We need a low battery-powered transfer cart that carries dies, coils and machine parts between bays. It runs on the plain shop floor without rails. A crane loads it, and one operator walks beside it with a radio handset, or a wired one if the radio fails. We'd build about 60 a year, each to order for one works. The customer's own fitters look after it, so wearing parts should be ones they can buy anywhere.

It carries 20 t. Crane drivers set loads up to 150 mm off the centre line, and a coil cradle can put all 20 t along that line over 1.4 m. Anything on small feet gets bearers under it. The deck must be at least 4.0 x 1.8 m and no higher than 620 mm. The cart has to pass a 2.3 m gate and turn round in an 8 m aisle, fully loaded. Floors slope up to 2%, one wheel may stand 20 mm out of plane, and nothing may hang lower than 50 mm. I want at least 17 m/min loaded and 2.2 hours of loaded driving per charge. Enquiries ask for 48 V and 9 kW of traction power, so take those as given. It's charged indoors, so the venting must follow EN 62485-3. It must stop for obstacles ahead, with a stop button on each side. Empty, it must stay under 6.3 t with its lifting gear, for the service crane.

Parts and labour should stay under 40,000 euros. We have welding, painting, lathes, mills, saws, a press brake and plate cutting up to 3 x 1.5 m. Foundries, forges, moulders, sheet-metal shops, gear cutters and electronics assemblers are within reach.

The designer's answer:

**What the floor and the crane do to it**

1. Load cases. With an estimated 5.5 t of cart, 25.5 t rests on the floor, or 250 kN. Four equal wheel positions bear 63 kN each. Rolling at 3% plus a 2% slope needs 0.05 x 250 = 12.5 kN.

**Four wheel positions that always bear**

2. Two fixed wheels drive at one end. Two steered twin wheels at the other end ride on a rocking beam. Four wheels on a stiff frame would lose one on a 20 mm step, and a diagonal pair could then take 125 kN each. The beam rocks ±1.19°, which is 1320 x sin 1.19° = 27 mm between its wheels.

3. The price of the beam is that the drive wheels take all the roll. A load 150 mm aside adds 196 x 150/1320 = 22 kN, so one bears 85 kN. A 400 x 260 press-on polyurethane tyre is rated 9500 kg, or 93 kN.

4. Free castors would swing over at each reversal and make the cart swerve. I steer the forks by power, with no trail. One 260 mm wheel per fork would scrub with 0.7 x 63 kN x 65 mm = 2.9 kN m. Two 130 mm wheels roll round each other and need about 1.6 kN m. Each worm slewing drive gives 2.4 N m x 1920 x 0.37 = 1.7 kN m, and twice that at peak.

**Turning 20 t on the spot**

5. The 9 kW becomes two 4.5 kW motors, so that the drive wheels can turn in opposite directions. A 95.4:1 reducer gives 1500/95.4 x π x 0.4 = 19.8 m/min and 2300 N m, or 11.5 kN per wheel.

6. Turning on the spot is the hard case. Scrub of the drive wheels (5.7 kN m) and rolling of the forks (0.03 x 125 kN x 2.32 m = 8.7 kN m) need 14.4/1.32 = 10.9 kN at each drive wheel. Its own rolling adds 1.9. That 12.8 kN exceeds the rating but not the 20.5 kN peak, but its 2560 N m leaves only a twentieth of the reducer's 2700 for error in the friction. The 45 N m brake puts 4300 N m through the gears before their losses, and up to 4300/0.85 = 5100 with them, beyond the reducer's 4300 for stops. The stronger reducers that the slope calls for must bear that too, or 5300 if their ratio becomes 100:1, and hard stops are to be tested.

7. The drive wheel overhangs its two bearings, so it comes off without dismantling them. It needs 168 mm to clear the axle and has 190 mm to the skirt. The 42CrMo4 axle pays for this: 85 kN x 161 mm on 110 mm diameter gives 105 MPa at the collar, and 119 under the middle of the outer bearing. I estimate that it bears 145 at the collar indefinitely.

**A low deck with the battery inside it**

8. The battery lies between two box beams, under a hatch. Loading it from the side would cut a beam. Twenty-four 2 V, 400 Ah valve-regulated lead-acid cells hold 19.2 kWh. Lithium would save mass that the 6.3 t limit doesn't need saved, at a higher price.

9. The beams are S355 plate, 25 mm thick. They are deep beside the battery and 165 mm deep over the axles. Where the shallow part starts, the centred payload bends each by 49 kN x 485 mm = 23.8 kN m, about 37 MPa. With the load aside and all roll going to the drive end, the bound is 71 MPa, low enough for welded joints: even class 36 of EN 1993-1-9 bears it about 260,000 times, before safety factors.

10. The hatch is 10 mm plate with a 20 mm S355 doubler. Taken as two loose plates under 196 kN along a 1230 mm line on a 420 mm span, the doubler reaches about 225 MPa. A sponge strip seals it, and steel carries the load.

11. Over the steered wheels there is no room for a stringer. Each 690 x 550 mm bay gets a 12 mm doubler. At full rock 6.5 mm stays free below it.

12. The rocking beam has two 40 mm S355 webs. Each sees about 56 MPa at its neck and 50 at the pivot. The pivot pad's edges are its stops.

**Power, stopping and cables**

13. The controls sit in one cabinet behind a skirt, with fuses and master switch behind a door. Two stop channels run through both skirt buttons, the charging socket's switch and the wired handset's socket. A broken wire therefore stops the cart.

14. Motor cables cross the near beam in a welded sleeve with rubber grommets. The steering servos stay on the rocking beam, so their cables follow only its small rock, in hanging loops, and never the forks' ±90°.

15. Bought: motors, reducers, brakes, slewing drives, bearings, tyres, cells, scanners and switchgear. Bearings, seals and tyres are standard sizes.

**Making 60 a year**

- Frame plates: laser or plasma cut, then welded. Slots locate the crossing plates and need no special tooling. They are 1.5 mm wider than nominal, for hot-rolled plate at its thickest.
- Deck, skirts and beams: spliced, because the cutting table takes 3 m.
- Drive wheel cores: sand cast steel, then turned and broached. At 120 a year a pattern pays, against turning away most of a 305 mm billet. The cast faces have 2° draft.
- Idle cores, sleeves and spacers: turned from hollow bar.
- Axles and pins: turned 42CrMo4 bar.
- Housings: flame cut from S355, bored and milled.
- Fork legs: bored first, then welded on a mandrel. The slewing drives' seats are milled after welding.
- Cabinet: cut and folded sheet.

**Assembly and service**

1. Weld the frame deck down, blast and paint it.
2. Build each axle, wheel and gearmotor as a module, lift it from below and bolt it up.
3. Build the rocking beam with forks and twin wheels, and bolt it under the frame.
4. Fit scanners, lamps and stop buttons. Wire the cabinet on the bench and slide it in through the skirt.
5. Bolt up the battery tray, lower in the cells, link them and lay the hatch.
6. Test the stop circuit first, then each motion empty, then loaded.

The hatch weighs about 123 kg and lifts by two eye bolts. Changing a gearmotor means lowering its whole drive module.

The empty cart lifts by four M24 swivel eyes, which are to be packed with it and aren't in the model yet. Eyes behind the skirts would sit inside the deck's edge, which could cut a plain sling and drop the cart. These screw in from above, through the deck into the beams' 25 mm top flanges, so their thread must be 35 mm long. Plugs close the holes flush. Slings of at least 3.4 m stay within 30° of upright. Two eyes alone would then bear 5.5/2/cos 30° = 3.2 t each, and each must be rated 4 t in any direction. Between its webs the flange bends by 27 kN x 115 mm/4 = 0.78 kN m, or 65 MPa on a strip 115 mm wide, and the slings' slant brings that to about 100.

**Check against the brief**

- 20 t, up to 150 mm aside: met by calculation. Centred lengthwise, the worst tyre bears 85 of 93 kN, and about 88 on a 2% cross slope with the load's centre 1 m up. Some 110 mm toward the drive end then uses up the rest, so the deck needs a painted mark for the load's middle, which the model lacks. The far wheel would lift at about 420 mm.
- Cradle on the centre line: met over the hatch, 225 MPa in the doubler, which yields at 345.
- Deck: met, 4.4 x 2.0 m at 550 mm.
- 2.3 m gate: met, 2032 mm over buttons and plug.
- 8 m aisle: the room is met, 6.9 m swept circle. Both stop fields must stay clear in the turn too. Their corners reach 3.9 m and 1.9 m from the middle of the drive axle, so a full circle takes 7.9 m and turning round 5.8 m. The loaded turn is missed on a 2% slope. With the load 150 mm aside, one drive wheel needs 10.9 kN for the turn, 5.1 against the slope's 5 kN at the worst heading and 2.6 for its own rolling. That makes 18.6 kN, or about 3700 N m, beyond the reducer's steady 2700. Both reducers must be rated for at least 4300 N m steady, a sixth more since friction is estimated. The drive end must be redrawn round their larger cases, since the present ones have only 10 mm free above, 15 below and 8 between their cap bolts; the deck may rise by 70 mm for it. The turn also exceeds the motors' rating and leaves only a tenth to their 20.5 kN peak, less than that sixth. The new reducers therefore need a ratio near 100:1, which still gives 18.8 m/min, or the motors need more peak torque. How long they bear it must be worked out, and the turn is still to be tested.
- 20 mm out of plane: met, 27 mm.
- 50 mm clearance: met with the present reducers, 65 mm under them, which leaves 15 for the squash of tyres that are 37.5 thick. It is open for the stronger ones.
- 17 m/min: met, 19.8, also up the 2% slope, which takes 12.5 of the 23 kN at rating.
- 48 V and 9 kW: met.
- 2.2 hours: about 2.5 by calculation, from 80% of 19.2 kWh at 6 kW, which is 12.5 kN x 0.33 m/s with losses and controls. To be tested, since cells give less at this rate: their maker's curve must first show 2.2 x 125/0.8 = 344 Ah at 125 A. With the motors giving a steady 9 kW, and drawing about 10, it would last only about 1.5.
- Venting: the skirt's slots give about 195 cm² against an estimated 148. To be verified with the charger.
- Obstacle stop: met by calculation, across the full 2.0 m. A sensor that looks only straight ahead would miss the corners, so a safety laser scanner hangs under the middle of each end and looks out 150 mm above the floor. Lower things it can't see, nor higher ones that don't reach down to that height. At 0.33 m/s an assumed half second of response takes 0.17 m. The brakes' 43 kN, less 5 on the slope, then stop 25.5 t within 0.04 m. The stop field reaches 0.5 m ahead of the deck, and its far corners lie 1.2 m from the scanner, which sees 3. Stopping distance and field are still to be tested. In a turn on the spot the far corners swing sideways, where this field doesn't look, and at full wheel speed they would do 0.33 x 3.46/0.66 = 1.7 m/s. The motion controller must therefore hold the wheels to 0.06 m/s there, which gives 0.3 m/s at the corners, and the operator must keep the circle clear.
- Stop button on each side: met.
- Radio and wired handset: receiver and socket are fitted; the changeover is to be tested.
- Wearing parts to buy anywhere: met for bearings, seals and tyres, missed for the slewing drives, which are one supplier's type. Question to the buyer: will a spare drive kept at our works do, or must the steering be redrawn round a type that several makers sell?
- 6.3 t: met by estimate, 5.5 t, with 0.8 t left for lifting gear and the stronger reducers' extra mass.
- 40,000 euros: not costed, so parts and labour must be added up before release. Lead-acid cells, cut plate and catalogue drives serve it; the scanners and stronger reducers add to the cost.

Weak spots that I accept:
- The steering has little margin at its rating. A load set toward the steered end uses peak torque, and whether the servos can hold that for a full swing of the forks is open until checked with their maker.
- The bare 10 mm deck needs the bearers. A 5 t foot, 150 mm square, in the 322 mm bay near the drive end gives 1.83 kN m on a strip 340 mm wide, about 320 MPa, which is beyond yield.

The model that follows still has the old reducers. It can't be released until they are changed; the slewing drives wait for the buyer's answer and their maker's word on peak torque.

design.py (build123d, millimetres) builds the pieces and their assembly, and ends with product, the parts list, where each made piece names the folder of its shop programs. Its other words: bodies: what moves as one, the first standing still; joins: how the copies of a body hold; joints: a tree, each at 0 in the pose drawn; stops: copies that meet at the end of a range; couples: gears, screws, belts and cables; rolls: how it runs on the floor; cables: drawn only; order: each copy with the way it comes from, and how far; show: about six seconds of the product at work; along: threaded on before the wire is fixed; carries: the load of its use; yearly: how many are made in a year; spec: the ratings, loads, sizes and flows of such a product; drives: what moves each axis; tools: tool points with their payload. Part 1 of 4:

FILE: design.py
"""Battery transfer cart, trackless, 20 t: two driven wheels, and two power-steered twin wheels on a rocking beam."""

import math

from build123d import *


# ---------------------------------------------------------------- deck, skirts and ends
DECK_L, DECK_W, DECK_Z = 4400, 2000, 550
PLATE_T = 10  # deck, skirts, end plates and ribs
UNDER = DECK_Z - PLATE_T
DECK_SEAM = 715  # butt welds, ground flush, since the cutting table takes 3000 x 1500
SKIRT_SEAM = 245  # likewise, over a rib
HATCH_L, HATCH_W, HATCH_R, HATCH_GAP = 1300, 470, 30, 1
HATCH_EYE_X, EYE_THREAD, EYE_POCKET = 400, 10, (12, 10)  # holes for eye bolts, which end blind in the doubler and are plugged flush
# A sponge strip in a rebate round the hatch's underside is squeezed 30% by the hatch's weight; the load goes from steel to steel inside it
GASKET, GASKET_SEAT = (7, 5), (9, 3.5)  # width and height of the strip, and of its rebate
DOUBLER_T, DOUBLER_PLAY = 20, 10  # under the hatch, between its four ledges: 20 t along the centre line gives 225 MPa at most
PLUG_WELD_D, PLUG_WELD_PITCH = 40, (250, 200)
ROOT_FACE, BEVEL = 2, 45  # of the butt welds in deck, top flanges and webs (ISO 9692-1)
SKIRT_Y, END_X = 990, 2185  # outer faces
SIDE_IN, END_IN = SKIRT_Y - PLATE_T, END_X - PLATE_T
SKIRT_Z, CORNER_Z, SKIRT_KNEE = 130, 272, 1900
ARCH_FEET, ARCH_FLANKS, ARCH_R, ARCH_FOOT_R = (715, 1330), (43, 81), 225, (100, 30)
END_RISE, END_RISE_Z = (345, 737), 365
SLOT_AT, SLOT = (-196, 339), (35, 75, 6)
STOP_AT = (-2080, 470)
STOP_RECESS_D, STOP_PANEL_T = 50, 5  # sunk from behind, since a 22 mm button clamps 6 at most
ANTENNA_AT = (630, 470)  # outside the far skirt
PENDANT_AT, PENDANT_THREAD = (660, 370), 20  # the wired pendant's socket, outside the far skirt
LAMP_Y, LAMP_Z, LAMP_EAR, LAMP_LENS, LAMP_BASE_T = 930, 455, 45, (52, 78, 33), 5
# A laser scanner hangs under each end, behind the end plate's face, and looks out 150 above the floor, below skirts and end plate
SCANNER_X, SCANNER_Z, SCANNER, SCANNER_HEAD = 2060, 110, (100, 50, 100), (90, 30)  # its back, its case, and the head on top
SCANNER_FEET, SCANNER_PLATE = [(x, y) for x in (-60, 60) for y in (-15, 15)], (75, 330, 315)  # the plate's half widths below and above, and the height of its step
BUTTON_HOLE, LEAD_HOLE = 22.5, 12.5  # IEC 60947-5-1 panel hole; hole for a lamp's or scanner's lead

# ---------------------------------------------------------------- frame under the deck
BEAM_T, BEAM_IN, BEAM_OUT, LAND = 25, 245, 410, 20
FLANGE_IN, FLANGE_OUT, LEDGE_Y = BEAM_IN - LAND, BEAM_OUT + LAND, 210
WEB_YS = [s * y for s in (-1, 1) for y in (BEAM_IN + BEAM_T / 2, BEAM_OUT - BEAM_T / 2)]
WEB_TOP, WEB_Z, BELLY_Z, BELLY_X = UNDER - BEAM_T, 400, 205, 625
FLANGE_Z, PAD_T = WEB_Z - BEAM_T, 30
PAD_Z = FLANGE_Z - PAD_T
DUCT_Z = 457  # height of the conduits, and of the halving joints' floors
JOINT_PLAY = 1.5  # the halving joints take hot-rolled plate at its thickest (EN 10029, class A)
BOLSTER_XS, BOLSTER_Z, BOLSTER_RISE = (-1430, -DECK_SEAM, DECK_SEAM, 1010, 1210), 430, (515, 570)
# A steering servo is drawn 30 off its worm into a notch of the second bolster, and then lowered. A plate lapped behind each notch carries the bolster's full depth past it.
NOTCHED_X, SERVO_NOTCH, NOTCH_PLATE_Y = BOLSTER_XS[1], (110, WEB_TOP, 10), 715  # the notch's width, top and radius
# The rocking beam leaves no room for a stringer over the steered wheels, so the deck is doubled there. A foot of 49 kN on 150 x 150 gives about 90 MPa;
# even without the plug welds it gives 157 in the deck and 189 in the doubler, and a sag of 1.6, where 6.5 is free at full rock.
BAY_XS, BAY_DOUBLER_T, BAY_PLUG_D, BAY_PLUG_PITCH, BAY_PLUGS = (BOLSTER_XS[0] + BEAM_T / 2, NOTCHED_X - BEAM_T / 2), 12, 30, 130, (5, 4)
LUG_X, LUG_T = 1555, 20
# Beside the lifting ribs, swivel eyes screw through the deck into the top flanges; plugs close their holes flush
LIFT_X, LIFT_Y, LIFT_THREAD, LIFT_HOLE, LIFT_PLUG_L = 1620, (BEAM_IN + FLANGE_OUT) / 2, 24, 25, 30
SIDE_RIB_X, END_RIB_X, RIB_Z, STRINGER_Y = SKIRT_SEAM, 1870, 462, 690
RIB_JOINT_Z = (RIB_Z + UNDER) / 2
CHANNEL, CHANNEL_XS = (140, 60, 8), (END_RIB_X, -END_RIB_X, -1020)
CHANNEL_Z = UNDER - CHANNEL[0] / 2
BIG_PIPE, MID_PIPE, SMALL_PIPE = (60.3, 3.2), (33.7, 2.6), (21.3, 2.6)
PIPE_PLAY, CHANNEL_HOLE, BUSH_L, BUSH_WALL, BUSH_GRIP = 1.5, 23, 12, 2, 0.3  # a pipe (EN 10255) lies on the floor of its hole, and a bush lines its mouth
CROSSING_X, LAMP_SLEEVE_X, SLEEVE_L = 654, 2000, 185
CONDUIT_X, MOTOR_CONDUIT_END = 690, 1240
BOX_SCREW_Y, SOUNDER_Y, SOUNDER_EAR = 62, 160, 44
# Two ducts vent the top of the battery's bay through the far skirt: 195 cm2, where EN 62485-3 asks 148 for these cells. Air enters over the closers.
VENT, VENT_R, VENT_X = (200, 80, 4), 8, 450
VENT_PLAY, VENT_NOTCH_R = 3, 5  # in width and height, for the size, bulge and corners of hollow sections to EN 10219
VENT_NOTCH_X = VENT_X + VENT_PLAY / 2  # a duct is slid in loose, and then wedged against the ledge flange and its notches' inner flanks for welding
VENT_Z, VENT_SLOT, VENT_SLOTS = WEB_TOP - VENT[1] / 2, (23, 72, 4), 6

# ---------------------------------------------------------------- wheels and their bearings
WHEEL_X, WHEEL_FACE, WHEEL_D, BAND_D = 1110, 790, 400, 325
# Each wheel or twin bears 63 kN under a centred load, and a drive wheel 93 with the load 200 aside: 0.6 and 0.9 N/mm2 of diameter x width.
WHEEL_W, CORE_D, TYRE_KG = 260, 305, 9500  # seat and rating of a metric press-on tyre
WHEEL_Y = WHEEL_FACE - WHEEL_W / 2
AXLE_Z = WHEEL_D / 2
RIM_R, CORE_WEB, HUB_R, HUB_OUT, CORE_DRAFT, CORE_FILLET, HUB_LEAD_IN = 130, 40, 85, 40, 2, 12, 4
HUB_D, HUB_FIT, HUB_RELIEF = 110, 150, 1  # the bore grips over this length from its inner end, and is relieved beyond
PULLER_PCD, PULLER_THREAD = 215, 16  # four tapped holes take a puller, so that a wheel comes off on the cart
# The axle bends by 78 MPa at its collar under a centred load and 114 with the load 200 aside; it bears 145 there for good. At the hub it bends by 63 and 92.
BORE_D, BEARING_D, BEARING_W, ABUTMENT_D = 110, 170, 45, 158  # spherical roller bearing 23022, which locates the axle
FLOATER_D, FLOATER_W, BEARING_EDGE = 95, 43, 2  # 22219 in the same housing, where it floats 1 each way
SEAL_ID, SEAL_D, SEAL_W, SEAL_LIP, SEAL_CLEAR_D = 125, 150, 12, 3, 132  # DIN 3760 lip seal; the cover's has its lip outward and lets spent grease out, away from the tyre
TIGHT, HUB_TIGHT, SLIP = 0.03, 0.08, 0.05  # on the shaft's diameter
BEARING_TIGHT, FLOATER_TIGHT = 0.07, 0.05  # seats r7 and p7 against creep under the overhung wheel's load, for bearings of C3 clearance
COVER_D, COVER_T, SPIGOT_L, COVER_PCD, COVER_SCREWS, COVER_TAP = 220, 12, 12, 196, 6, 24
HOUSING_T, HOUSING_R, HOUSING_EAR, HOUSING_BOLT = 78, 110, 185, 150
HOUSING_YS = (442, 300)  # cover faces, outer and inner
FOOT, EAR_T, FOOT_HOLE, DOWEL_D, DOWEL_L = PAD_Z - AXLE_Z, 40, 25, 16, 40
DOWEL_SEAT, DOWEL_DEPTH, NIPPLE_D, NIPPLE_DEPTH = DOWEL_D - 0.02, 24, 8, 10
SLEEVE_PLAY, SLEEVE_NOSE, SLEEVE_LAND = 0.1, (110, 3, 7), (18, 7)  # the nose clears the 22219's cage; the lands centre the long and the short sleeve
ROOT_R, LOCK_WASHER = 1.5, (30.7, 21.4, 3.4)  # at the axle's shoulders; under the cap bolts, which are tightened to 250 N m
CAP_D, CAP_T, END_TAP, DRAW = 130, 20, 45, 2  # DRAW: what a shaft stops short, so that its cap clamps
SEAT_PLATE_X, SEAT_PLATE_Y = (810, 1310), 525

# ---------------------------------------------------------------- gearmotors
DRIVE_Y, HOLLOW_L, HOLLOW_D, DRIVE_SEAT_D = 155, 230, 95, 70
STAGES = ((73, 14, 3), (68, 13, 2), (42, 12, 2.5))  # wheel, pinion and module, from the output back
LAYSHAFT_X = (STAGES[0][0] + STAGES[0][1]) * STAGES[0][2] / 2
BEVEL_X = LAYSHAFT_X + (STAGES[1][0] + STAGES[1][1]) * STAGES[1][2] / 2
CASE_R, CASE_W, CASE_WALL, CASE_L, MOTOR_X = 135, 210, 12, 300, 330
B5_D, B5_SPIGOT, B5_PCD, B5_T = 250, 180, 215, 14  # IEC 60072 flange FF215
MOTOR_L, MOTOR_D, MOTOR_SHAFT, MOTOR_TAIL = 320, 180, 28, 24
MOTOR_BOX_AT, MOTOR_BOX = (115, 165), (110, 60, 110)
BRAKE_D, BRAKE_L, BRAKE_PCD = 165, 68, 145
HANGER_X, TORQUE_LUG_Z, TORQUE_LUG_T, BUFFER_D, BUFFER_T, BUFFER_PLATE_T, HANGER_L = -260, 25, 30, 86, 30, 10, 220
HUB_KEY, DRIVE_KEY = (28, 16, 125, 10), (20, 12, 180, 7.5)  # DIN 6885 A: width, height, length, depth in the shaft
HUB_KEY_Y, DRIVE_KEY_Y = WHEEL_FACE - WHEEL_W + HUB_FIT / 2, DRIVE_Y
AXLE_START, AXLE_END = DRIVE_Y - HOLLOW_L / 2 + DRAW, WHEEL_Y + HUB_OUT - DRAW

# ---------------------------------------------------------------- rocking beam and steered wheels
# Twin wheels roll round each other about their swivel, without trail. Standing under full load a fork takes 1600 N m to turn; its drive gives 1700, and 3400 at peak.
IDLE_W, IDLE_GAP = WHEEL_W // 2, 10
PIN_D, BALL_BEARING_D, BALL_BEARING_W, BALL_ABUTMENT_D = 90, 160, 30, 148  # ball bearing 6218-2RS
PIN_HEAD_D = 115
SPACER_D, SPACER_L, SPACER_PLAY, SPACER_GUIDE_L = 105, IDLE_W - 2 * BALL_BEARING_W, 2, 30  # a rib in the wheel's bore keeps its spacer near the axis until the pin is in
PIN_LEAD, LEG_PLAY = (2, 8), 0.3  # the pin's tapered nose; the legs are welded on a mandrel, which holds their holes in line to 0.2
SWIVEL_X = -WHEEL_X
FORK_GAP = 2 * IDLE_W + 3 * IDLE_GAP  # as drawn shut by the cap bolt; it is welded 0.5 wider
FORK_T, FORK_BOSS_R = 30, 80
CROWN_Z, CROWN_T, CROWN_D, CROWN_HOLE = WHEEL_D + 6, 20, 390, 204
RING_D, RING_RACE, RING_ID, RING_H, RING_PCDS, RING_SCREWS, RING_GRIP, RING_TAP = 300, 222, 140, 58, (268, 172), 12, 28, 22  # worm slewing drive
RING_SEAT, RING_PLAY = 2, 0.2  # recesses, milled after welding, give each ring a flat seat and centre it
WORM_TEETH, WORM_MODULE, WORM_D, WORM_Z, WORM_CASE, PLANETARY = 64, 5, 50, 38, (68, 200), 30
WORM_Y = (WORM_TEETH * WORM_MODULE + WORM_D) / 2
SERVO_D, SERVO_L, PLANETARY_L, SERVO_PLUG_X = 80, 265, 110, 230
RING_Z = CROWN_Z + CROWN_T - RING_SEAT
HEAD_Z, HEAD_YS, HEAD_T = RING_Z + RING_H - RING_SEAT, (-200, 135), 25  # inboard and outboard of the swivel
ROCKER_T, ROCKER_GAP, ROCKER_Z, ROCKER_TOP, ROCKER_TIP_Z = 40, 440, 80, 336, 405
ROCKER_KNEE, ROCKER_HAUNCH, ROCKER_NECK, NECK_R = 370, (630, 350), 480, 40
ROCK = round(math.degrees(math.atan2(FOOT, FLANGE_OUT) - math.asin((ROCKER_TOP - AXLE_Z) / math.hypot(FOOT, FLANGE_OUT))) - 0.005, 2)  # to the pad
# The beam swings freely between its stops, so that up to 27 of twist in the floor changes no wheel's load.
BRACE_Y, BRACE_Z, BRACE_W, BRACE_T = 310, 280, 180, 20  # two plates tie its webs together, clear of the twins' sweep
SHAFT_D, PIVOT_D, SHOULDER_D = 110, 100, 90
JOURNAL_D, PIVOT_BEARING_D, PIVOT_WIDTHS, PIVOT_BALL_D = 80, 120, (55, 45), 105  # spherical plain bearing GE 80 ES, inner and outer ring
BLOCK_T, BLOCK_R, BLOCK_EAR, BLOCK_BOLT, BLOCK_X = 60, 80, 160, 122, 290
END_FLOAT = 1  # of each outer ring in its block
PIVOT_PAD_X, PAD_WINDOW = (-365, 410), (440, 2 * FLANGE_IN, 30)  # from the swivels; one plate holds both blocks at their distance

# ---------------------------------------------------------------- battery
CELL, CELLS_IN_ROW, ROW_GAP = (101, 198, 402), 12, 16  # valve-regulated traction cell, IEC 60254-2
POST_Y, POST_D, POST_H, POST_BOLT, FUSE_EAR_T = 50, 20, 18, (10, 14), 3
TRAY_T, TRAY_R, TRAY_Z, TRAY_L, TRAY_IN, TRAY_OUT, TRAY_SIDE_T, BOX_H = 6, 8, 70, 1240, 212.5, 360, 4, 390
ROW_L, ROW_SPARE, PACKER_T = CELLS_IN_ROW * CELL[0], 8, 3  # a sheet at each end packs a row; thinner ones are taken if the cells run large
TRAY_END_X = (ROW_L + ROW_SPARE) / 2
TRAY_BOLT_XS, TRAY_BOLT_Y = (-540, -180, 180, 540), (BEAM_IN + BEAM_OUT) / 2
TRAY_TOP = BELLY_Z - BEAM_T
TIE_XS, CLAMP_BAR, DIVIDER_T, TIE_DEPTH = (-4 * CELL[0], 0, 4 * CELL[0]), (1060, 50, 12), 15, 18  # the bar insulates, and ends short of the end links
CLAMP_SLEEVE, CLAMP_WASHER, DIVIDER_STEP = (10, 6.4), (18, 6.4, 1.6), 40  # sleeves take the bolts' pull off the plastic; the divider steps down under the end links
CELL_XS = [(k - (CELLS_IN_ROW - 1) / 2) * CELL[0] for k in range(CELLS_IN_ROW)]
DRAIN_XS, DRAIN_W, DRAIN_L, DRAIN_LAP = (-5 * CELL[0], 0, 5 * CELL[0]), 16, 60, 20  # slots under the divider and round both corners drain the channels along the cells' feet
ROW_Y = (CELL[1] + ROW_GAP) / 2
CELL_TOP = TRAY_Z + TRAY_T + CELL[2]
LINK_Z = CELL_TOP + POST_H / 2
MINUS_X, PLUS_X = CELL_XS[6], CELL_XS[7]
OUTER_POST, INNER_POST = ROW_Y + POST_Y, ROW_Y - POST_Y
FUSED_POSTS = [(x, INNER_POST) for x in CELL_XS[5:7]]  # a fuse links these two, half way through the battery

# ---------------------------------------------------------------- cabinet; places on it are (x, z) of the cart
CABINET_AT, CABINET_W, CABINET_H = (260, 308), 710, 292
CABINET_D = 210
SHEET_T, SHEET_R, BORDER, LEAF_GAP = 2, 2, 25, 2
OPENING_W, OPENING_H = CABINET_W - 2 * BORDER, CABINET_H - 2 * BORDER
LEAF_W, LEAF_H = (OPENING_W - 3 * LEAF_GAP) / 2, OPENING_H - 2 * LEAF_GAP
CONTROLS = [(-22 + 60 * k, 362) for k in range(4)]  # isolator, start switch, speed knob, lamp
METER_AT, METER, METER_HOLE = (25, 278), (66, 36), (58, 28)
LATCH_AT, LATCH_PLATE, LATCH_RISE, LATCH_FLATS = (284, 293), (28, 88), 18, 20
HINGE_X, HINGE_DEPTH, HINGE_ZS = CABINET_AT[0] + OPENING_W / 2 - 10, 8, (228, 388)
MULLION, REBATE_LAP = (240, 266), 12
# The panel hangs in keyholes. Its two lock nuts beside the door clamp it, and the far two are set to slide,
# so that it comes off from the door's side, once the master switch is open and the isolator's knob and collar are off
STUDS, KEYHOLE = [(x, z) for x in (-30, 220) for z in (199, 417)], (4.5, 9, 9.5)  # slot, travel, eye
DOOR_RIB, DOOR_RIB_X, CAM_PLAY = (298, 12, 4), 280, 0.5
SIDE_FLANGE, BACK_T, BACK_SCREW_X, BACK_SCREW_ZS = 30, 8, 339, (-110, 0, 110)
BACK_Y = CABINET_D - SKIRT_Y
HANGER_XS, HANGER_W, HANGER_ZS = (CABINET_AT[0] - 310, CABINET_AT[0] + 310), 40, (380, 430)
SOCKET, SOCKET_Y, SOCKET_SCREW, BRACKET = (25, 55, 80), 40 - SKIRT_Y, 14.3, (120, 80)  # charging socket, its mouth flush with the skirt
SOCKET_SWITCH_H = 16

# ---------------------------------------------------------------- inside the cabinet
# The power stage lies behind the fixed panel; the master switch, every fuse and the board lie behind the door.
FOOT_T, GLAND_Z, GLAND_PITCH = 6, 430, 32
CONTROLLER, CONTROLLER_ATS = (124, 160, 60), ((70, 272), (198, 272))
PHASE_XS, SIGNAL_X, PHASE_Y, PILLAR_H = (-1.5 * GLAND_PITCH, -0.5 * GLAND_PITCH, 0.5 * GLAND_PITCH), 1.5 * GLAND_PITCH, 60, 80
SUPPLY_X, SUPPLY_YS, COMMAND_AT = -40, (-67, -37), (40, -10)
RECEIVER_AT, CONTACTOR_AT = (-26, 330), (-28, 220)
MASTER_AT, FUSE_AT, MINUS_POST_AT, FUSE_BLOCK_AT = (298, 328), (368, 280), (278, 235), (340, 190)
LOGIC_AT, STRIP_AT, CONVERTER_AT, SAFETY_AT = (442, 304), (422, 382), (535, 345), (569, 236)
FUSE_STUD, CONTACTOR_STUD, ISOLATOR_STUD, STUD_H, MINUS_STUDS = 30.5, (18, -15), 12, 56, (0, 28, 56)
FEET = {
    "controller": [(x, y) for x in (-54, 54) for y in (-87, 87)],
    "converter": [(0, -36), (0, 36)],
    "receiver": [(0, -49), (0, 49)],
    "master": [(0, -37), (0, 37)],
    "fuse": [(0, -62), (0, 62)],
    "block": [(-47, 0), (47, 0)],
    "contactor": [(0, -42), (0, 42)],
    "logic": [(-45, 0), (45, 0)],
    "safety": [(0, -57), (0, 57)],
    "strip": [(-66, 0), (66, 0)],
    "post": [(MINUS_STUDS[0], -24), (MINUS_STUDS[-1], 24)],
}
FITTED = [*(("controller", at) for at in CONTROLLER_ATS), ("converter", CONVERTER_AT), ("receiver", RECEIVER_AT), ("master", MASTER_AT), ("fuse", FUSE_AT), ("block", FUSE_BLOCK_AT),
          ("contactor", CONTACTOR_AT), ("logic", LOGIC_AT), ("safety", SAFETY_AT), ("strip", STRIP_AT), ("post", MINUS_POST_AT)]
FOOT_SCREWS = [(x + u, z + v) for kind, (x, z) in FITTED for u, v in FEET[kind]]
GLAND_AT = {"antenna": (-10, GLAND_Z), "pendant": (MINUS_POST_AT[0] + 7.5 * GLAND_PITCH, GLAND_Z - 30), **{lead: (MINUS_POST_AT[0] + k * GLAND_PITCH, GLAND_Z) for k, lead in enumerate(
    ("battery minus", "battery plus", "charge minus", "charge plus", "interlock", "front", "rear", "right steering", "left steering"))}}
GLANDS = [*GLAND_AT.values(), *((x + u, GLAND_Z) for x, _ in CONTROLLER_ATS for u in (*PHASE_XS, SIGNAL_X))]
BOARD_AT, BOARD, BOARD_T, BOARD_HOLE, SPACER_H, PLUG_H = (477, 222), (150, 100), 1.6, 3.2, 10, 9
BOARD_HOLES = [(x, y) for x in (-70, 0, 70) for y in (-45, 45)]
PLUGS = {"supply": (57, 41), "panel": (-35, -41), "coil": (18, -41), "receiver": (44, -41), "field": (28, 41),
         "right": (-67, 16), "left": (-67, -16), "safety": (67, 0), "logic": (-35, 41), "watch": (23, 12), "pendant": (38, 0)}

BASE = (Align.CENTER, Align.CENTER, Align.MIN)
CUT = Mode.SUBTRACT


# ================================================================ sketches and features
def outline(corners, plane=Plane.XY):
    """A polygon; a corner (x, y, r) is rounded."""
    with BuildSketch(plane) as sketch:
        Polygon(*[c[:2] for c in corners], align=None)
        for x, y, *radius in corners:
            if radius:
                fillet(sketch.vertices().sort_by_distance((x, y, 0))[0], radius[0])
    return sketch.sketch


def both_sides(half):
    """The corners of a right half, followed by their mirror image."""
    return [*half, *((-x, *rest) for x, *rest in reversed(half))]


def section(corners):
    """The half section (radius, z) of a round piece."""
    return outline(corners, Plane.XZ)


def chamfered(corners):
    """A profile whose corners (radius, z, c) are broken by c along both edges."""
    out = []
    for k, (r, z, *size) in enumerate(corners):
        near = (corners[k - 1], corners[(k + 1) % len(corners)]) if size else ()
        out += [(r + (q[0] - r) * size[0] / math.dist(q[:2], (r, z)), z + (q[1] - z) * size[0] / math.dist(q[:2], (r, z))) for q in near] or [(r, z)]
    return out


def circle_of(count, pcd, start=0):
    return [(pcd / 2 * math.cos(a), pcd / 2 * math.sin(a)) for a in (math.radians(start + 360 * k / count) for k in range(count))]


def through(places, d):
    with Locations(*places):
        Hole(d / 2)


def windows(places, w, h, r=0):
    with BuildSketch() as sketch, Locations(*places):
        RectangleRounded(w, h, r) if r else Rectangle(w, h)
    extrude(sketch.sketch, 100, both=True, mode=CUT)


def posts(places, d, z0, z1, mode=Mode.ADD):
    with Locations(*[(x, y, z0) for x, y in places]):
        Cylinder(d / 2, z1 - z0, align=BASE, mode=mode)


def rod(d, z0, z1, mode=Mode.ADD):
    posts([(0, 0)], d, z0, z1, mode)


def block(xs, ys, zs, mode=Mode.ADD):
    with Locations((min(xs), min(ys), min(zs))):
        Box(*(abs(b - a) for a, b in (xs, ys, zs)), align=Align.MIN, mode=mode)


def hexagon(flats, z0, z1, mode=Mode.ADD):
    with BuildSketch(Plane.XY.offset(z0)) as sketch:
        RegularPolygon(flats / 2, 6, major_radius=False)
    extrude(sketch.sketch, z1 - z0, mode=mode)


def drilled(plane, places, d, depth):
    """Blind holes that go into the plane's face, against its normal."""
    with Locations(plane), Locations(*[(x, y, -depth) for x, y in places]):
        Cylinder(d / 2, depth, align=BASE, mode=CUT)


def weld_bevel(x, root, way):
    """Bevels the end at x of a plate that lies beyond it, from the height root up (way 1) or down (-1)."""
    rise = way * 50 * math.tan(math.radians(BEVEL))
    extrude(outline([(x, root), (x + 50, root + rise), (x, root + rise)], Plane.XZ), DECK_W, both=True, mode=CUT)


def on_cabinet(places):
    """Places (x, z) of the cart, measured from the cabinet's middle."""
    return [(x - CABINET_AT[0], z - CABINET_AT[1]) for x, z in places]


def flat_plate(length, width, thickness, holes=(), d=0):
    with BuildPart() as plate:
        Box(length, width, thickness, align=BASE)
        if holes:
            through(holes, d)
    return plate.part


def tube(d, bore, length, edge=0):
    with BuildPart() as ring:
        rod(d, 0, length)
        Hole(bore / 2)
        if edge:
            chamfer(ring.edges().filter_by(GeomType.CIRCLE), edge)
    return ring.part


# ================================================================ deck, skirts and ends
DECK_END_L, FLANGE_L = DECK_L / 2 - DECK_SEAM, END_IN - BELLY_X


def make_deck_end():
    with BuildPart() as deck:
        Box(DECK_END_L, DECK_W, PLATE_T, align=BASE)
        weld_bevel(-DECK_END_L / 2, PLATE_T - ROOT_FACE, -1)
        through([(LIFT_X - (DECK_L / 2 + DECK_SEAM) / 2, y) for y in (-LIFT_Y, LIFT_Y)], LIFT_HOLE)
    return deck.part


def make_deck_centre():
    with BuildPart() as deck:
        Box(2 * DECK_SEAM, DECK_W, PLATE_T, align=BASE)
        windows([(0, 0)], HATCH_L, HATCH_W, HATCH_R)
    return deck.part


HATCH_EYES = [(-HATCH_EYE_X, 0), (HATCH_EYE_X, 0)]


def hatch_outline(inset):
    """The deck's opening, made smaller by inset all round."""
    with BuildSketch() as sketch:
        RectangleRounded(HATCH_L - 2 * inset, HATCH_W - 2 * inset, HATCH_R - inset)
    return sketch.sketch


def make_hatch():
    with BuildPart() as hatch:
        extrude(hatch_outline(HATCH_GAP), PLATE_T)
        extrude(hatch_outline(0) - hatch_outline(HATCH_GAP + GASKET_SEAT[0]), GASKET_SEAT[1], mode=CUT)
        through(HATCH_EYES, EYE_THREAD)
    return hatch.part


def make_hatch_seal():  # at its free height, hanging from the rebate's floor
    outer = HATCH_GAP + (GASKET_SEAT[0] - GASKET[0]) / 2
    with BuildPart() as strip:
        extrude(hatch_outline(outer) - hatch_outline(outer + GASKET[0]), -GASKET[1])
    return strip.part


def make_hatch_doubler():  # welded all round and through its holes
    with BuildPart() as plate:
        with BuildSketch():
            RectangleRounded(2 * (BELLY_X - DOUBLER_PLAY), 2 * (LEDGE_Y - DOUBLER_PLAY), HATCH_R)
            with GridLocations(*PLUG_WELD_PITCH, 5, 2):
                Circle(PLUG_WELD_D / 2, mode=CUT)
        extrude(amount=DOUBLER_T)
        d, depth = EYE_POCKET
        drilled(Plane.XY.offset(DOUBLER_T), HATCH_EYES, d, depth)
        with Locations(*[(x, y, DOUBLER_T - depth - 0.3 * d) for x, y in HATCH_EYES]):  # the drill's point
            Cone(0, d / 2, 0.3 * d, align=BASE, mode=CUT)
    return plate.part


def make_deck_doubler():  # welded through its holes, and all round to bolsters, top flange and skirt
    with BuildPart() as plate:
        with BuildSketch():
            Rectangle(BAY_XS[1] - BAY_XS[0], SIDE_IN - FLANGE_OUT)
            with GridLocations(BAY_PLUG_PITCH, BAY_PLUG_PITCH, *BAY_PLUGS):
                Circle(BAY_PLUG_D / 2, mode=CUT)
        extrude(amount=BAY_DOUBLER_T)
    return plate.part


def skirt(side, cabinet):
    """The part of a skirt from its seam to the end at side (-1 or 1), seen from outside."""
    (inner, outer), (slope, steep) = ARCH_FEET, (math.tan(math.radians(a)) for a in ARCH_FLANKS)
    rise = (outer - inner) / (1 / slope + 1 / steep)
    arch = [(inner - 100, 0), (inner - 100, SKIRT_Z), (inner, SKIRT_Z, ARCH_FOOT_R[0]), (inner + rise / slope, SKIRT_Z + rise, ARCH_R),
            (outer, SKIRT_Z, ARCH_FOOT_R[1]), (outer + 100, SKIRT_Z), (outer + 100, 0)]
    with BuildPart() as plate:
        extrude(outline([(SKIRT_SEAM, SKIRT_Z), (side * SKIRT_KNEE, SKIRT_Z), (side * END_IN, CORNER_Z), (side * END_IN, UNDER), (SKIRT_SEAM, UNDER)]), PLATE_T, dir=(0, 0, 1))
        extrude(outline([(side * x, *rest) for x, *rest in arch]), PLATE_T, both=True, mode=CUT)
        if side < 0:
            through([STOP_AT], BUTTON_HOLE)
            posts([STOP_AT], STOP_RECESS_D, 0, PLATE_T - STOP_PANEL_T, CUT)
        if not cabinet:
            windows([(side * VENT_X + (k - (VENT_SLOTS - 1) / 2) * (VENT_SLOT[0] + PLATE_T), VENT_Z) for k in range(VENT_SLOTS)], *VENT_SLOT)
        if not cabinet and side > 0:
            through([ANTENNA_AT], 12)
            through([PENDANT_AT], PENDANT_THREAD)
        if cabinet:
            windows([(CABINET_AT[0], CABINET_AT[1] + 0.5)], CABINET_W + 2, CABINET_H + 1)  # the cabinet rests on the sill
        if cabinet and side < 0:
            windows([SLOT_AT], *SLOT)
    return plate.part


def make_long_cabinet_skirt():
    return skirt(-1, True)


def make_short_cabinet_skirt():
    return skirt(1, True)


def make_long_skirt():
    return skirt(-1, False)


def make_short_skirt():
    return skirt(1, False)


LAMP_SCREWS = [(y, LAMP_Z + z) for y in (-LAMP_Y, LAMP_Y) for z in (-LAMP_EAR, LAMP_EAR)]
SCANNER_SCREWS = [(x, SCANNER_Z + y) for x, y in SCANNER_FEET]


def make_end_plate():
    with BuildPart() as plate:
        extrude(outline(both_sides([(END_RISE[0], END_RISE_Z, 150), (END_RISE[1], CORNER_Z, 100), (DECK_W / 2, CORNER_Z), (DECK_W / 2, UNDER)])), PLATE_T)
        through([(-LAMP_Y, LAMP_Z), (LAMP_Y, LAMP_Z)], LEAD_HOLE)
        through(LAMP_SCREWS, 4)
    return plate.part


def make_scanner_plate():  # hangs from the two end flanges
    low, high, step = SCANNER_PLATE
    with BuildPart() as plate:
        extrude(outline(both_sides([(low, SCANNER_Z - 30), (low, step, 40), (high, step), (high, FLANGE_Z)])), PLATE_T)
        through([(0, SCANNER_Z)], LEAD_HOLE)
        through(SCANNER_SCREWS, 5)
    return plate.part


# ================================================================ frame
LONG_SLEEVES = [(MINUS_X, LINK_Z), (PLUS_X, LINK_Z)]


def pipe_holes(places, size):
    through([(x, y + PIPE_PLAY / 2 - 0.02) for x, y in places], size[0] + PIPE_PLAY)


def web(side, vented):
    """Half a main beam's web, from its splice at mid length; slots in its top edge halve it into the cross plates. The far beam's are vented."""
    crossing = [(abs(x), BEAM_T) for x in BOLSTER_XS if x * side > 0] + [(LUG_X, LUG_T)]
    with BuildPart() as plate:
        extrude(outline([(0, BELLY_Z), (BELLY_X, BELLY_Z), (BELLY_X, WEB_Z), (END_IN, WEB_Z), (END_IN, WEB_TOP), (0, WEB_TOP)]), BEAM_T / 2, both=True)
        for x, t in crossing:
            windows([(x, WEB_TOP)], t + JOINT_PLAY, 2 * (WEB_TOP - DUCT_Z))
        if side < 0 or not vented:
            pipe_holes([(CROSSING_X, DUCT_Z)], BIG_PIPE)
        pipe_holes([(LAMP_SLEEVE_X, DUCT_Z)] + (LONG_SLEEVES if side > 0 and not vented else []), MID_PIPE)
        if vented:
            windows([(VENT_NOTCH_X, WEB_TOP)], VENT[0] + VENT_PLAY, 2 * (VENT[1] + VENT_PLAY), VENT_NOTCH_R)
        if side < 0:
            for way in (-1, 1):
                weld_bevel(0, way * ROOT_FACE / 2, way)
    return plate.part


def make_drive_web():
    return web(1, False)


def make_castor_web():
    return web(-1, False)


def make_vented_drive_web():
    return web(1, True)


def make_vented_castor_web():
    return web(-1, True)


def make_ledge_flange():  # its inner edge carries the hatch
    return flat_plate(2 * BELLY_X, FLANGE_OUT - LEDGE_Y, BEAM_T)


def make_top_flange():
    with BuildPart() as flange:
        Box(FLANGE_L, FLANGE_OUT - BEAM_IN, BEAM_T, align=BASE)
        weld_bevel(-FLANGE_L / 2, BEAM_T - ROOT_FACE, -1)
        through([(LIFT_X - (BELLY_X + END_IN) / 2, 0)], LIFT_THREAD)
    return flange.part


END_LEDGE_W = DECK_SEAM - BEAM_T / 2 - BELLY_X


def make_end_ledge():  # carries the hatch's end, and catches a hatch that is lowered askew
    return flat_plate(END_LEDGE_W, 2 * BEAM_IN, BEAM_T)


def make_end_flange():
    return flat_plate(FLANGE_L, FLANGE_OUT - FLANGE_IN, BEAM_T)


BELLY_TAPS = [(x, 0) for x in TRAY_BOLT_XS]


def make_belly_flange():
    return flat_plate(2 * BELLY_X, FLANGE_OUT - FLANGE_IN, BEAM_T, BELLY_TAPS, 12)


def make_closer():
    return flat_plate(2 * FLANGE_OUT, FLANGE_Z - TRAY_TOP, BEAM_T)


def beam_notches():
    """Room in a cross plate for the top flanges and the webs."""
    middle = (BEAM_IN + FLANGE_OUT) / 2
    windows([(-middle, UNDER), (middle, UNDER)], FLANGE_OUT - BEAM_IN + JOINT_PLAY, 2 * BEAM_T)
    windows([(y, FLANGE_Z) for y in WEB_YS], BEAM_T + JOINT_PLAY, 2 * (DUCT_Z - FLANGE_Z))


def make_bolster():
    with BuildPart() as plate:
        extrude(outline(both_sides([(BOLSTER_RISE[0], FLANGE_Z), (BOLSTER_RISE[1], BOLSTER_Z, 40), (SIDE_IN, BOLSTER_Z), (SIDE_IN, UNDER)])), BEAM_T / 2, both=True)
        beam_notches()
        windows([(-TRAY_BOLT_Y, FLANGE_Z), (TRAY_BOLT_Y, FLANGE_Z)], FLANGE_OUT - FLANGE_IN + JOINT_PLAY, 2 * BEAM_T)
        pipe_holes([(-DRIVE_Y, DUCT_Z), (DRIVE_Y, DUCT_Z)], BIG_PIPE)
        pipe_holes([(0, DUCT_Z)], SMALL_PIPE)
    return plate.part


def make_notched_bolster():
    width, top, radius = SERVO_NOTCH
    with BuildPart() as plate:
        add(make_bolster())
        windows([(s * (WHEEL_Y + WORM_Y), BOLSTER_Z) for s in (-1, 1)], width, 2 * (top - BOLSTER_Z), radius)
    return plate.part


def make_notch_plate():
    return flat_plate(SIDE_IN - NOTCH_PLATE_Y, UNDER - BOLSTER_Z, BEAM_T)


def make_lifting_rib():
    with BuildPart() as plate:
        extrude(outline(both_sides([(SIDE_IN, WEB_Z), (SIDE_IN, UNDER)])), LUG_T / 2, both=True)
        beam_notches()
        pipe_holes([(0, DUCT_Z)], SMALL_PIPE)
    return plate.part


def rib(foot):
    """An outrigger from a main beam to the skirt, standing on the beam's flange at the height foot."""
    with BuildPart() as plate:
        extrude(outline([(BEAM_OUT, foot), (FLANGE_OUT, foot), (STRINGER_Y - 2 * LAND, RIB_Z, 30), (SIDE_IN, RIB_Z), (SIDE_IN, UNDER),
                         (FLANGE_OUT, UNDER), (FLANGE_OUT, WEB_TOP), (BEAM_OUT, WEB_TOP)]), PLATE_T / 2, both=True)
        windows([(STRINGER_Y, RIB_Z)], PLATE_T + JOINT_PLAY, 2 * (RIB_JOINT_Z - RIB_Z))
    return plate.part


def make_side_rib():
    return rib(BELLY_Z)


def make_end_rib():
    return rib(WEB_Z)


def stringer(start, end, ribs):
    with BuildPart() as plate:
        block((start, end), (RIB_Z, UNDER), (-PLATE_T / 2, PLATE_T / 2))
        windows([(x, UNDER) for x in ribs], PLATE_T + JOINT_PLAY, 2 * (UNDER - RIB_JOINT_Z))
    return plate.part


def make_side_stringer():
    return stringer(BOLSTER_XS[1] + BEAM_T / 2, BOLSTER_XS[2] - BEAM_T / 2, (-SIDE_RIB_X, SIDE_RIB_X))


def make_vented_stringer():
    with BuildPart() as plate:
        add(make_side_stringer())
        windows([(-VENT_NOTCH_X, VENT_Z), (VENT_NOTCH_X, VENT_Z)], VENT[0] + VENT_PLAY, VENT[1], VENT_NOTCH_R)
    return plate.part


def make_end_stringer():
    return stringer(LUG_X + LUG_T / 2, END_IN, (END_RIB_X,))


BOX_SCREWS = [(-BOX_SCREW_Y, 0), (BOX_SCREW_Y, 0)]
SOUNDER_SCREWS = [(SOUNDER_Y, -SOUNDER_EAR), (SOUNDER_Y, SOUNDER_EAR)]
CHANNEL_HOLE_AT = (0, CHANNEL_Z - DUCT_Z - PIPE_PLAY / 2)


def make_cross_channel():  # along x, its back on z = 0
    height, flange, wall = CHANNEL
    with BuildPart() as channel:
        Box(2 * BEAM_IN, height, flange, align=BASE)
        block((-BEAM_IN, BEAM_IN), (wall - height / 2, height / 2 - wall), (wall, flange), CUT)
        through([CHANNEL_HOLE_AT], CHANNEL_HOLE)
        through(BOX_SCREWS + SOUNDER_SCREWS, 5)
    return channel.part


def pipe(size, length):
    return tube(size[0], size[0] - 2 * size[1], length)


def make_wide_sleeve():
    return pipe(BIG_PIPE, SLEEVE_L)


def make_narrow_sleeve():
    return pipe(MID_PIPE, SLEEVE_L)


def make_motor_conduit():
    return pipe(BIG_PIPE, MOTOR_CONDUIT_END - CONDUIT_X)


def make_signal_conduit():
    return pipe(SMALL_PIPE, END_RIB_X - CONDUIT_X)


VENT_Y = BEAM_IN - PLATE_T


def make_vent_duct():
    wide, high, wall = VENT
    with BuildPart() as duct:
        with BuildSketch():
            RectangleRounded(wide, high, VENT_R)
            RectangleRounded(wide - 2 * wall, high - 2 * wall, VENT_R - wall, mode=CUT)
        extrude(amount=SIDE_IN - VENT_Y)
    return duct.part


SEAT_DOWELS = [(WHEEL_X, s * (y + HOUSING_T / 2)) for s in (-1, 1) for y in HOUSING_YS]
SEAT_BOLTS = [(x + u, y) for x, y in SEAT_DOWELS for u in (-HOUSING_BOLT, HOUSING_BOLT)]
SEAT_HANGERS = [(WHEEL_X + HANGER_X, s * DRIVE_Y) for s in (-1, 1)]


def make_seat_plate():
    with BuildPart() as plate:
        block(SEAT_PLATE_X, (-SEAT_PLATE_Y, SEAT_PLATE_Y), (0, PAD_T))
        through(SEAT_BOLTS, 24)
        through(SEAT_HANGERS, 20)
        through(SEAT_DOWELS, DOWEL_D + TIGHT)
    return plate.part


PAD_DOWELS = [(s * (BLOCK_X + BLOCK_T / 2), 0) for s in (-1, 1)]
PAD_BOLTS = [(x, s * BLOCK_BOLT) for x, _ in PAD_DOWELS for s in (-1, 1)]


def make_pivot_pad():  # its sides are the rocking beam's stops
    with BuildPart() as pad:
        block(PIVOT_PAD_X, (-FLANGE_OUT, FLANGE_OUT), (0, PAD_T))
        windows([(0, 0)], *PAD_WINDOW)
        through(PAD_BOLTS, 24)
        through(PAD_DOWELS, DOWEL_D + TIGHT)
    return pad.part


def make_cabinet_hanger():
    with BuildPart() as hanger:
        block((-HANGER_W / 2, HANGER_W / 2), (HANGER_ZS[0] - HANGER_W / 2, UNDER), (0, PLATE_T))
        through([(0, z) for z in HANGER_ZS], 10)
    return hanger.part


SOCKET_SCREWS = [(SOCKET_Y, SLOT_AT[1] + z) for z in (-SOCKET_SCREW, SOCKET_SCREW)]


def make_socket_bracket():
    with BuildPart() as bracket:
        block((-SIDE_IN, BRACKET[0] - SIDE_IN), (SLOT_AT[1] - BRACKET[1] / 2, SLOT_AT[1] + BRACKET[1] / 2), (-PLATE_T, 0))
        through(SOCKET_SCREWS, 6)
    return bracket.part


# ================================================================ wheels, axles and housings
def press_on_tyre(width):
    with BuildPart() as tyre:
        half = width / 2
        revolve(section([(BAND_D / 2, -half), (WHEEL_D / 2, 4 - half, 10), (WHEEL_D / 2, half - 4, 10), (BAND_D / 2, half)]))
    return tyre.part


TYRE_SEAT_R = (CORE_D + HUB_TIGHT) / 2  # knurled
PILOT_R, PILOT_Z, IDLE_PILOT_Z = CORE_D / 2 - 0.5, WHEEL_W / 2 - 30, IDLE_W / 2 - 20  # starts the tyre's band square
TYRE_SEAT, IDLE_SEAT = ([(TYRE_SEAT_R - 1, -half), (TYRE_SEAT_R, 1 - half), (TYRE_SEAT_R, z - 2), (PILOT_R, z), (PILOT_R, half - 1), (PILOT_R - 1, half)]
                        for half, z in ((WHEEL_W / 2, PILOT_Z), (IDLE_W / 2, IDLE_PILOT_Z)))


def dish(side, hub_end, more=0):
    """The cast face between a drive core's hub and rim on one side, from the hub outward; more: stock on the two ends."""
    lean, web_z, rim_z, hub_z = math.tan(math.radians(CORE_DRAFT)), CORE_WEB / 2, WHEEL_W / 2 + more, hub_end + more
    return [(HUB_R - lean * (hub_z - web_z), side * hub_z), (HUB_R, side * web_z, CORE_FILLET), (RIM_R, side * web_z, CORE_FILLET), (RIM_R + lean * (rim_z - web_z), side * rim_z)]


PULLER_HOLES = circle_of(4, PULLER_PCD, 45)
FIT_END, RELIEVED_R = HUB_FIT - WHEEL_W / 2, HUB_D / 2 + HUB_RELIEF
HUB_BORE = [(RELIEVED_R + 1, HUB_OUT), (RELIEVED_R, HUB_OUT - 1), (RELIEVED_R, FIT_END + HUB_RELIEF), (HUB_D / 2, FIT_END),
            (HUB_D / 2, HUB_LEAD_IN - WHEEL_W / 2), (HUB_D / 2 + HUB_LEAD_IN, -WHEEL_W / 2)]


def make_drive_core():  # z points outboard
    half, (width, height, _, depth) = WHEEL_W / 2, HUB_KEY
    with BuildPart() as core:
        revolve(section([*dish(-1, half), *TYRE_SEAT, *dish(1, HUB_OUT)[::-1], *HUB_BORE]))
        block((0, HUB_D / 2 + height - depth + 0.4), (-width / 2, width / 2), (-half, half), CUT)  # DIN 6885 keyway
        through(PULLER_HOLES, PULLER_THREAD)
    return core.part


IDLE_BORE = chamfered([(RIM_R, IDLE_W / 2), ((BALL_BEARING_D - TIGHT) / 2, IDLE_W / 2, 1), ((BALL_BEARING_D - TIGHT) / 2, SPACER_L / 2), (BALL_ABUTMENT_D / 2, SPACER_L / 2),
                       (BALL_ABUTMENT_D / 2, SPACER_GUIDE_L / 2), ((SPACER_D + SPACER_PLAY) / 2, SPACER_GUIDE_L / 2)])[1:]
COVER_HOLES = circle_of(COVER_SCREWS, COVER_PCD)


def make_idle_core():
    with BuildPart() as core:
        revolve(section([*IDLE_SEAT, *IDLE_BORE, *((r, -z) for r, z in reversed(IDLE_BORE))]))
    return core.part


# Along the axle, from the cart's centre line. It steps up from seat to seat, so that no bearing passes over another's
BEARING_Y, FLOATER_Y = HOUSING_YS[0] + SPIGOT_L, HOUSING_YS[1] + SPIGOT_L + (BEARING_W - FLOATER_W) / 2
COLLAR_Y, HUB_Y, HOLLOW_END = BEARING_Y + BEARING_W, WHEEL_Y - WHEEL_W / 2, DRIVE_Y + HOLLOW_L / 2
LONG_SLEEVE, SHORT_SLEEVE = BEARING_Y - FLOATER_Y - FLOATER_W, FLOATER_Y - HOLLOW_END
SHOULDER_Y, STEP_Y = HOLLOW_END + SLEEVE_LAND[1] + 2 * DRAW, FLOATER_Y + FLOATER_W + SLEEVE_LAND[0] + 2 * DRAW
DRIVE_SEAT_R, FLOATER_R, RELIEF_R, SEAT_R, HUB_SEAT_R = (DRIVE_SEAT_D - SLIP) / 2, (FLOATER_D + FLOATER_TIGHT) / 2, BORE_D / 2 - 0.5, (BORE_D + BEARING_TIGHT) / 2, (HUB_D + HUB_TIGHT) / 2
AXLE_PROFILE = chamfered([
    (0, AXLE_START), (DRIVE_SEAT_R, AXLE_START, 1), (DRIVE_SEAT_R, SHOULDER_Y), (FLOATER_R, SHOULDER_Y, 1), (FLOATER_R, STEP_Y), (RELIEF_R, STEP_Y, 1),
    (RELIEF_R, HOUSING_YS[0] - 4), (SEAT_R, HOUSING_YS[0]), (SEAT_R, COLLAR_Y), (SEAL_ID / 2, COLLAR_Y, 1), (SEAL_ID / 2, HUB_Y, 1), (HUB_SEAT_R, HUB_Y), (HUB_SEAT_R, AXLE_END, 1), (0, AXLE_END)])
AXLE_ROOTS = {(DRIVE_SEAT_R, SHOULDER_Y): ROOT_R, (FLOATER_R, STEP_Y): ROOT_R, (SEAT_R, COLLAR_Y): BEARING_EDGE, (HUB_SEAT_R, HUB_Y): HUB_LEAD_IN}
AXLE_PROFILE = [(*corner, AXLE_ROOTS[corner]) if corner in AXLE_ROOTS else corner for corner in AXLE_PROFILE]
KEYWAYS = ((HUB_KEY, HUB_KEY_Y, HUB_D), (DRIVE_KEY, DRIVE_KEY_Y, DRIVE_SEAT_D))

def make_drive_axle():
    with BuildPart() as axle:
        revolve(section(AXLE_PROFILE))
        for (width, height, length, depth), z, d in KEYWAYS:
            with BuildSketch(Plane((d / 2 - depth, 0, z), (0, 0, 1), (1, 0, 0))):
                SlotOverall(length, width)
            extrude(amount=height, mode=CUT)
        rod(20, AXLE_START, AXLE_START + END_TAP, CUT)
        rod(20, AXLE_END - END_TAP, AXLE_END, CUT)
    return axle.part


PIN_L, PIN_R = FORK_GAP + 2 * FORK_T - DRAW, (PIN_D - SLIP) / 2
PIN_PROFILE = chamfered([(0, -CAP_T), (PIN_HEAD_D / 2, -CAP_T, 1), (PIN_HEAD_D / 2, 0, 1), (PIN_R, 0),
                         (PIN_R, PIN_L - PIN_LEAD[1]), (PIN_R - PIN_LEAD[0], PIN_L), (0, PIN_L)])


def make_castor_pin():
    with BuildPart() as pin:
        revolve(section(PIN_PROFILE))
        rod(20, PIN_L - END_TAP, PIN_L, CUT)
    return pin.part


def make_end_cap():
    return tube(CAP_D, 22, CAP_T)


def sleeve_outside(length):
    """From the nose that bears on the floating bearing, at z = 0, over the land that the seals run on."""
    d, straight, ramp = SLEEVE_NOSE
    return [(d / 2, 0), (d / 2, straight), (SEAL_ID / 2 - 2, straight), (SEAL_ID / 2, ramp), (SEAL_ID / 2, length - 1), (SEAL_ID / 2 - 1, length)]


def sleeve_bore(length, step, far_d):
    """From the same end: the floating bearing's seat as far as step, then far_d."""
    near, far = FLOATER_R + SLEEVE_PLAY / 2, (far_d + SLEEVE_PLAY) / 2
    return [(near + 1, 0), (near, 1), (near, step), (far, step), (far, length - 1), (far + 1, length)]


LONG_BORE, SHORT_BORE = sleeve_bore(LONG_SLEEVE, SLEEVE_LAND[0], 2 * SEAT_R), sleeve_bore(SHORT_SLEEVE, SHORT_SLEEVE - SLEEVE_LAND[1], DRIVE_SEAT_D)


def make_long_sleeve():
    with BuildPart() as sleeve:
        revolve(section(sleeve_outside(LONG_SLEEVE) + LONG_BORE[::-1]))
    return sleeve.part


def make_short_sleeve():  # the reducer's hollow shaft bears on its flange
    with BuildPart() as sleeve:
        revolve(section(sleeve_outside(SHORT_SLEEVE) + SHORT_BORE[::-1]))
    return sleeve.part


SPACER_BORE = PIN_D + SLEEVE_PLAY


def make_spacer():
    return tube(SPACER_D, SPACER_BORE, SPACER_L, 1)


def make_gap_ring():
    return tube(SPACER_D, SPACER_BORE, IDLE_GAP, 1)


def plummer(radius, ear, stock=0):
    """The outline of a housing that hangs from its foot, axis at the origin; stock stands on the foot."""
    with BuildSketch() as sketch:
        add(outline(both_sides([(radius, 0), (radius, FOOT - EAR_T, 8), (ear, FOOT - EAR_T), (ear, FOOT + stock)])))
        Circle(radius)
    return sketch.sketch


def foot_holes(thickness, bolt, radius, bore):
    """Bolt and dowel holes in a housing's foot, and the grease way in its side."""
    foot, flank = Plane((0, FOOT, thickness / 2), (1, 0, 0), (0, 1, 0)), Plane((radius, NIPPLE_DEPTH, thickness / 2), (0, 1, 0), (1, 0, 0))
    drilled(foot, [(-bolt, 0), (bolt, 0)], FOOT_HOLE, EAR_T)
    drilled(foot, [(0, 0)], DOWEL_SEAT, DOWEL_DEPTH)
    drilled(flank, [(0, 0)], NIPPLE_D, NIPPLE_DEPTH)
    drilled(flank, [(0, 0)], NIPPLE_D - 1, radius - bore / 2 + 5)


SEAL_Z = HOUSING_T - SEAL_LIP - SEAL_W
HOUSING_BORE = chamfered([(BEARING_D / 2 + 5, 0), (BEARING_D / 2, 0, 1), (BEARING_D / 2, SPIGOT_L + BEARING_W), (ABUTMENT_D / 2, SPIGOT_L + BEARING_W), (ABUTMENT_D / 2, SEAL_Z),
                          (SEAL_D / 2, SEAL_Z, 1), (SEAL_D / 2, SEAL_Z + SEAL_W), (SEAL_CLEAR_D / 2, SEAL_Z + SEAL_W), (SEAL_CLEAR_D / 2, HOUSING_T, 1), (SEAL_D / 2, HOUSING_T)])[1:-1]


def make_bearing_housing():  # its cover's face on z = 0
    with BuildPart() as housing:
        extrude(plummer(HOUSING_R, HOUSING_EAR), HOUSING_T)
        revolve(section([(0, 0), *HOUSING_BORE, (0, HOUSING_T)]), mode=CUT)
        drilled(Plane((0, 0, 0), (1, 0, 0), (0, 0, -1)), COVER_HOLES, 10, COVER_TAP)
        foot_holes(HOUSING_T, HOUSING_BOLT, HOUSING_R, BEARING_D)
    return housing.part


COVER_L = COVER_T + SPIGOT_L
COVER_PROFILE = chamfered([(SEAL_CLEAR_D / 2, 0), (COVER_D / 2, 0, 1), (COVER_D / 2, COVER_T), ((BEARING_D - SLIP) / 2, COVER_T), ((BEARING_D - SLIP) / 2, COVER_L, 1),
                           (ABUTMENT_D / 2, COVER_L), (ABUTMENT_D / 2, SEAL_LIP + SEAL_W), (SEAL_D / 2, SEAL_LIP + SEAL_W, 1), (SEAL_D / 2, SEAL_LIP), (SEAL_CLEAR_D / 2, SEAL_LIP)])


def make_bearing_cover():
    with BuildPart() as cover:
        revolve(section(COVER_PROFILE))
        through(COVER_HOLES, 11)
    return cover.part


def make_buffer_plate():
    return tube(BUFFER_D, 21, BUFFER_PLATE_T)


# ================================================================ rocking beam and forks
def make_rocker_web():
    (heel, tip), top = (WHEEL_Y + y for y in HEAD_YS), HEAD_Z + HEAD_T
    with BuildPart() as plate:
        extrude(outline(both_sides([(ROCKER_KNEE, ROCKER_Z, 60), (*ROCKER_HAUNCH, 120), (tip, ROCKER_TIP_Z, 20), (tip, top), (heel, top), (ROCKER_NECK, ROCKER_TOP, NECK_R)])), ROCKER_T / 2, both=True)
        through([(0, AXLE_Z)], PIVOT_D + 1)
    return plate.part


OUTER_RING_HOLES = [(x, y) for x, y in circle_of(20, RING_PCDS[0], 9) if abs(y) < abs(x) + 1]  # those whose screws clear the tyres and the fork's legs
INNER_RING_HOLES = circle_of(RING_SCREWS, RING_PCDS[1], 15)
CROWN_SEAT_D, HEAD_SEAT_D = RING_D + RING_PLAY, RING_RACE - 1 + RING_PLAY
TOOLING_D, TOOLING_HOLES = 6.6, [(x, y) for x in (-150, 150) for y in (-100, 100)]  # hold the head while its seat is milled


def make_rocker_head():  # the swivel's axis at the origin, y outboard
    with BuildPart() as head:
        block((-ROCKER_GAP / 2, ROCKER_GAP / 2), HEAD_YS, (0, HEAD_T))
        rod(HEAD_SEAT_D, 0, RING_SEAT, CUT)
        through(INNER_RING_HOLES, 12)
        through(TOOLING_HOLES, TOOLING_D)
    return head.part


def make_rocker_brace():
    return flat_plate(ROCKER_GAP, BRACE_W, BRACE_T)


SHAFT_SHOULDER, SHAFT_END = (BLOCK_X + (BLOCK_T + s * PIVOT_WIDTHS[0]) / 2 for s in (-1, 1))
JOURNAL_R, WEB_SEAT_END = (JOURNAL_D + TIGHT) / 2, ROCKER_GAP / 2 + ROCKER_T + 8
SHAFT_HALF = chamfered([(0, SHAFT_END), (JOURNAL_R, SHAFT_END, 1), (JOURNAL_R, SHAFT_SHOULDER), (SHOULDER_D / 2, SHAFT_SHOULDER), (SHOULDER_D / 2, WEB_SEAT_END),
                        (PIVOT_D / 2, WEB_SEAT_END, 1), (PIVOT_D / 2, ROCKER_GAP / 2), (SHAFT_D / 2, ROCKER_GAP / 2)])


def make_rocker_shaft():
    with BuildPart() as shaft:
        revolve(section(SHAFT_HALF + [(r, -z) for r, z in reversed(SHAFT_HALF)]))
    return shaft.part


BLOCK_SHOULDER, BLOCK_MOUTH_R = (BLOCK_T + PIVOT_WIDTHS[1]) / 2 + END_FLOAT, PIVOT_BALL_D / 2 + 2
BLOCK_BORE = chamfered([(BLOCK_R, 0), (PIVOT_BEARING_D / 2, 0, 1), (PIVOT_BEARING_D / 2, BLOCK_SHOULDER), (BLOCK_MOUTH_R, BLOCK_SHOULDER), (BLOCK_MOUTH_R, BLOCK_T, 1), (BLOCK_R, BLOCK_T)])[1:-1]


def make_pivot_block():
    with BuildPart() as housing:
        extrude(plummer(BLOCK_R, BLOCK_EAR), BLOCK_T)
        revolve(section([(0, 0), *BLOCK_BORE, (0, BLOCK_T)]), mode=CUT)
        foot_holes(BLOCK_T, BLOCK_BOLT, BLOCK_R, PIVOT_BEARING_D)
    return housing.part


def make_fork_crown():
    with BuildPart() as crown:
        rod(CROWN_D, 0, CROWN_T)
        Hole(CROWN_HOLE / 2)
        rod(CROWN_SEAT_D, CROWN_T - RING_SEAT, CROWN_T, CUT)
        through(OUTER_RING_HOLES, 13.5)
    return crown.part


LEG_BORE = PIN_D + LEG_PLAY
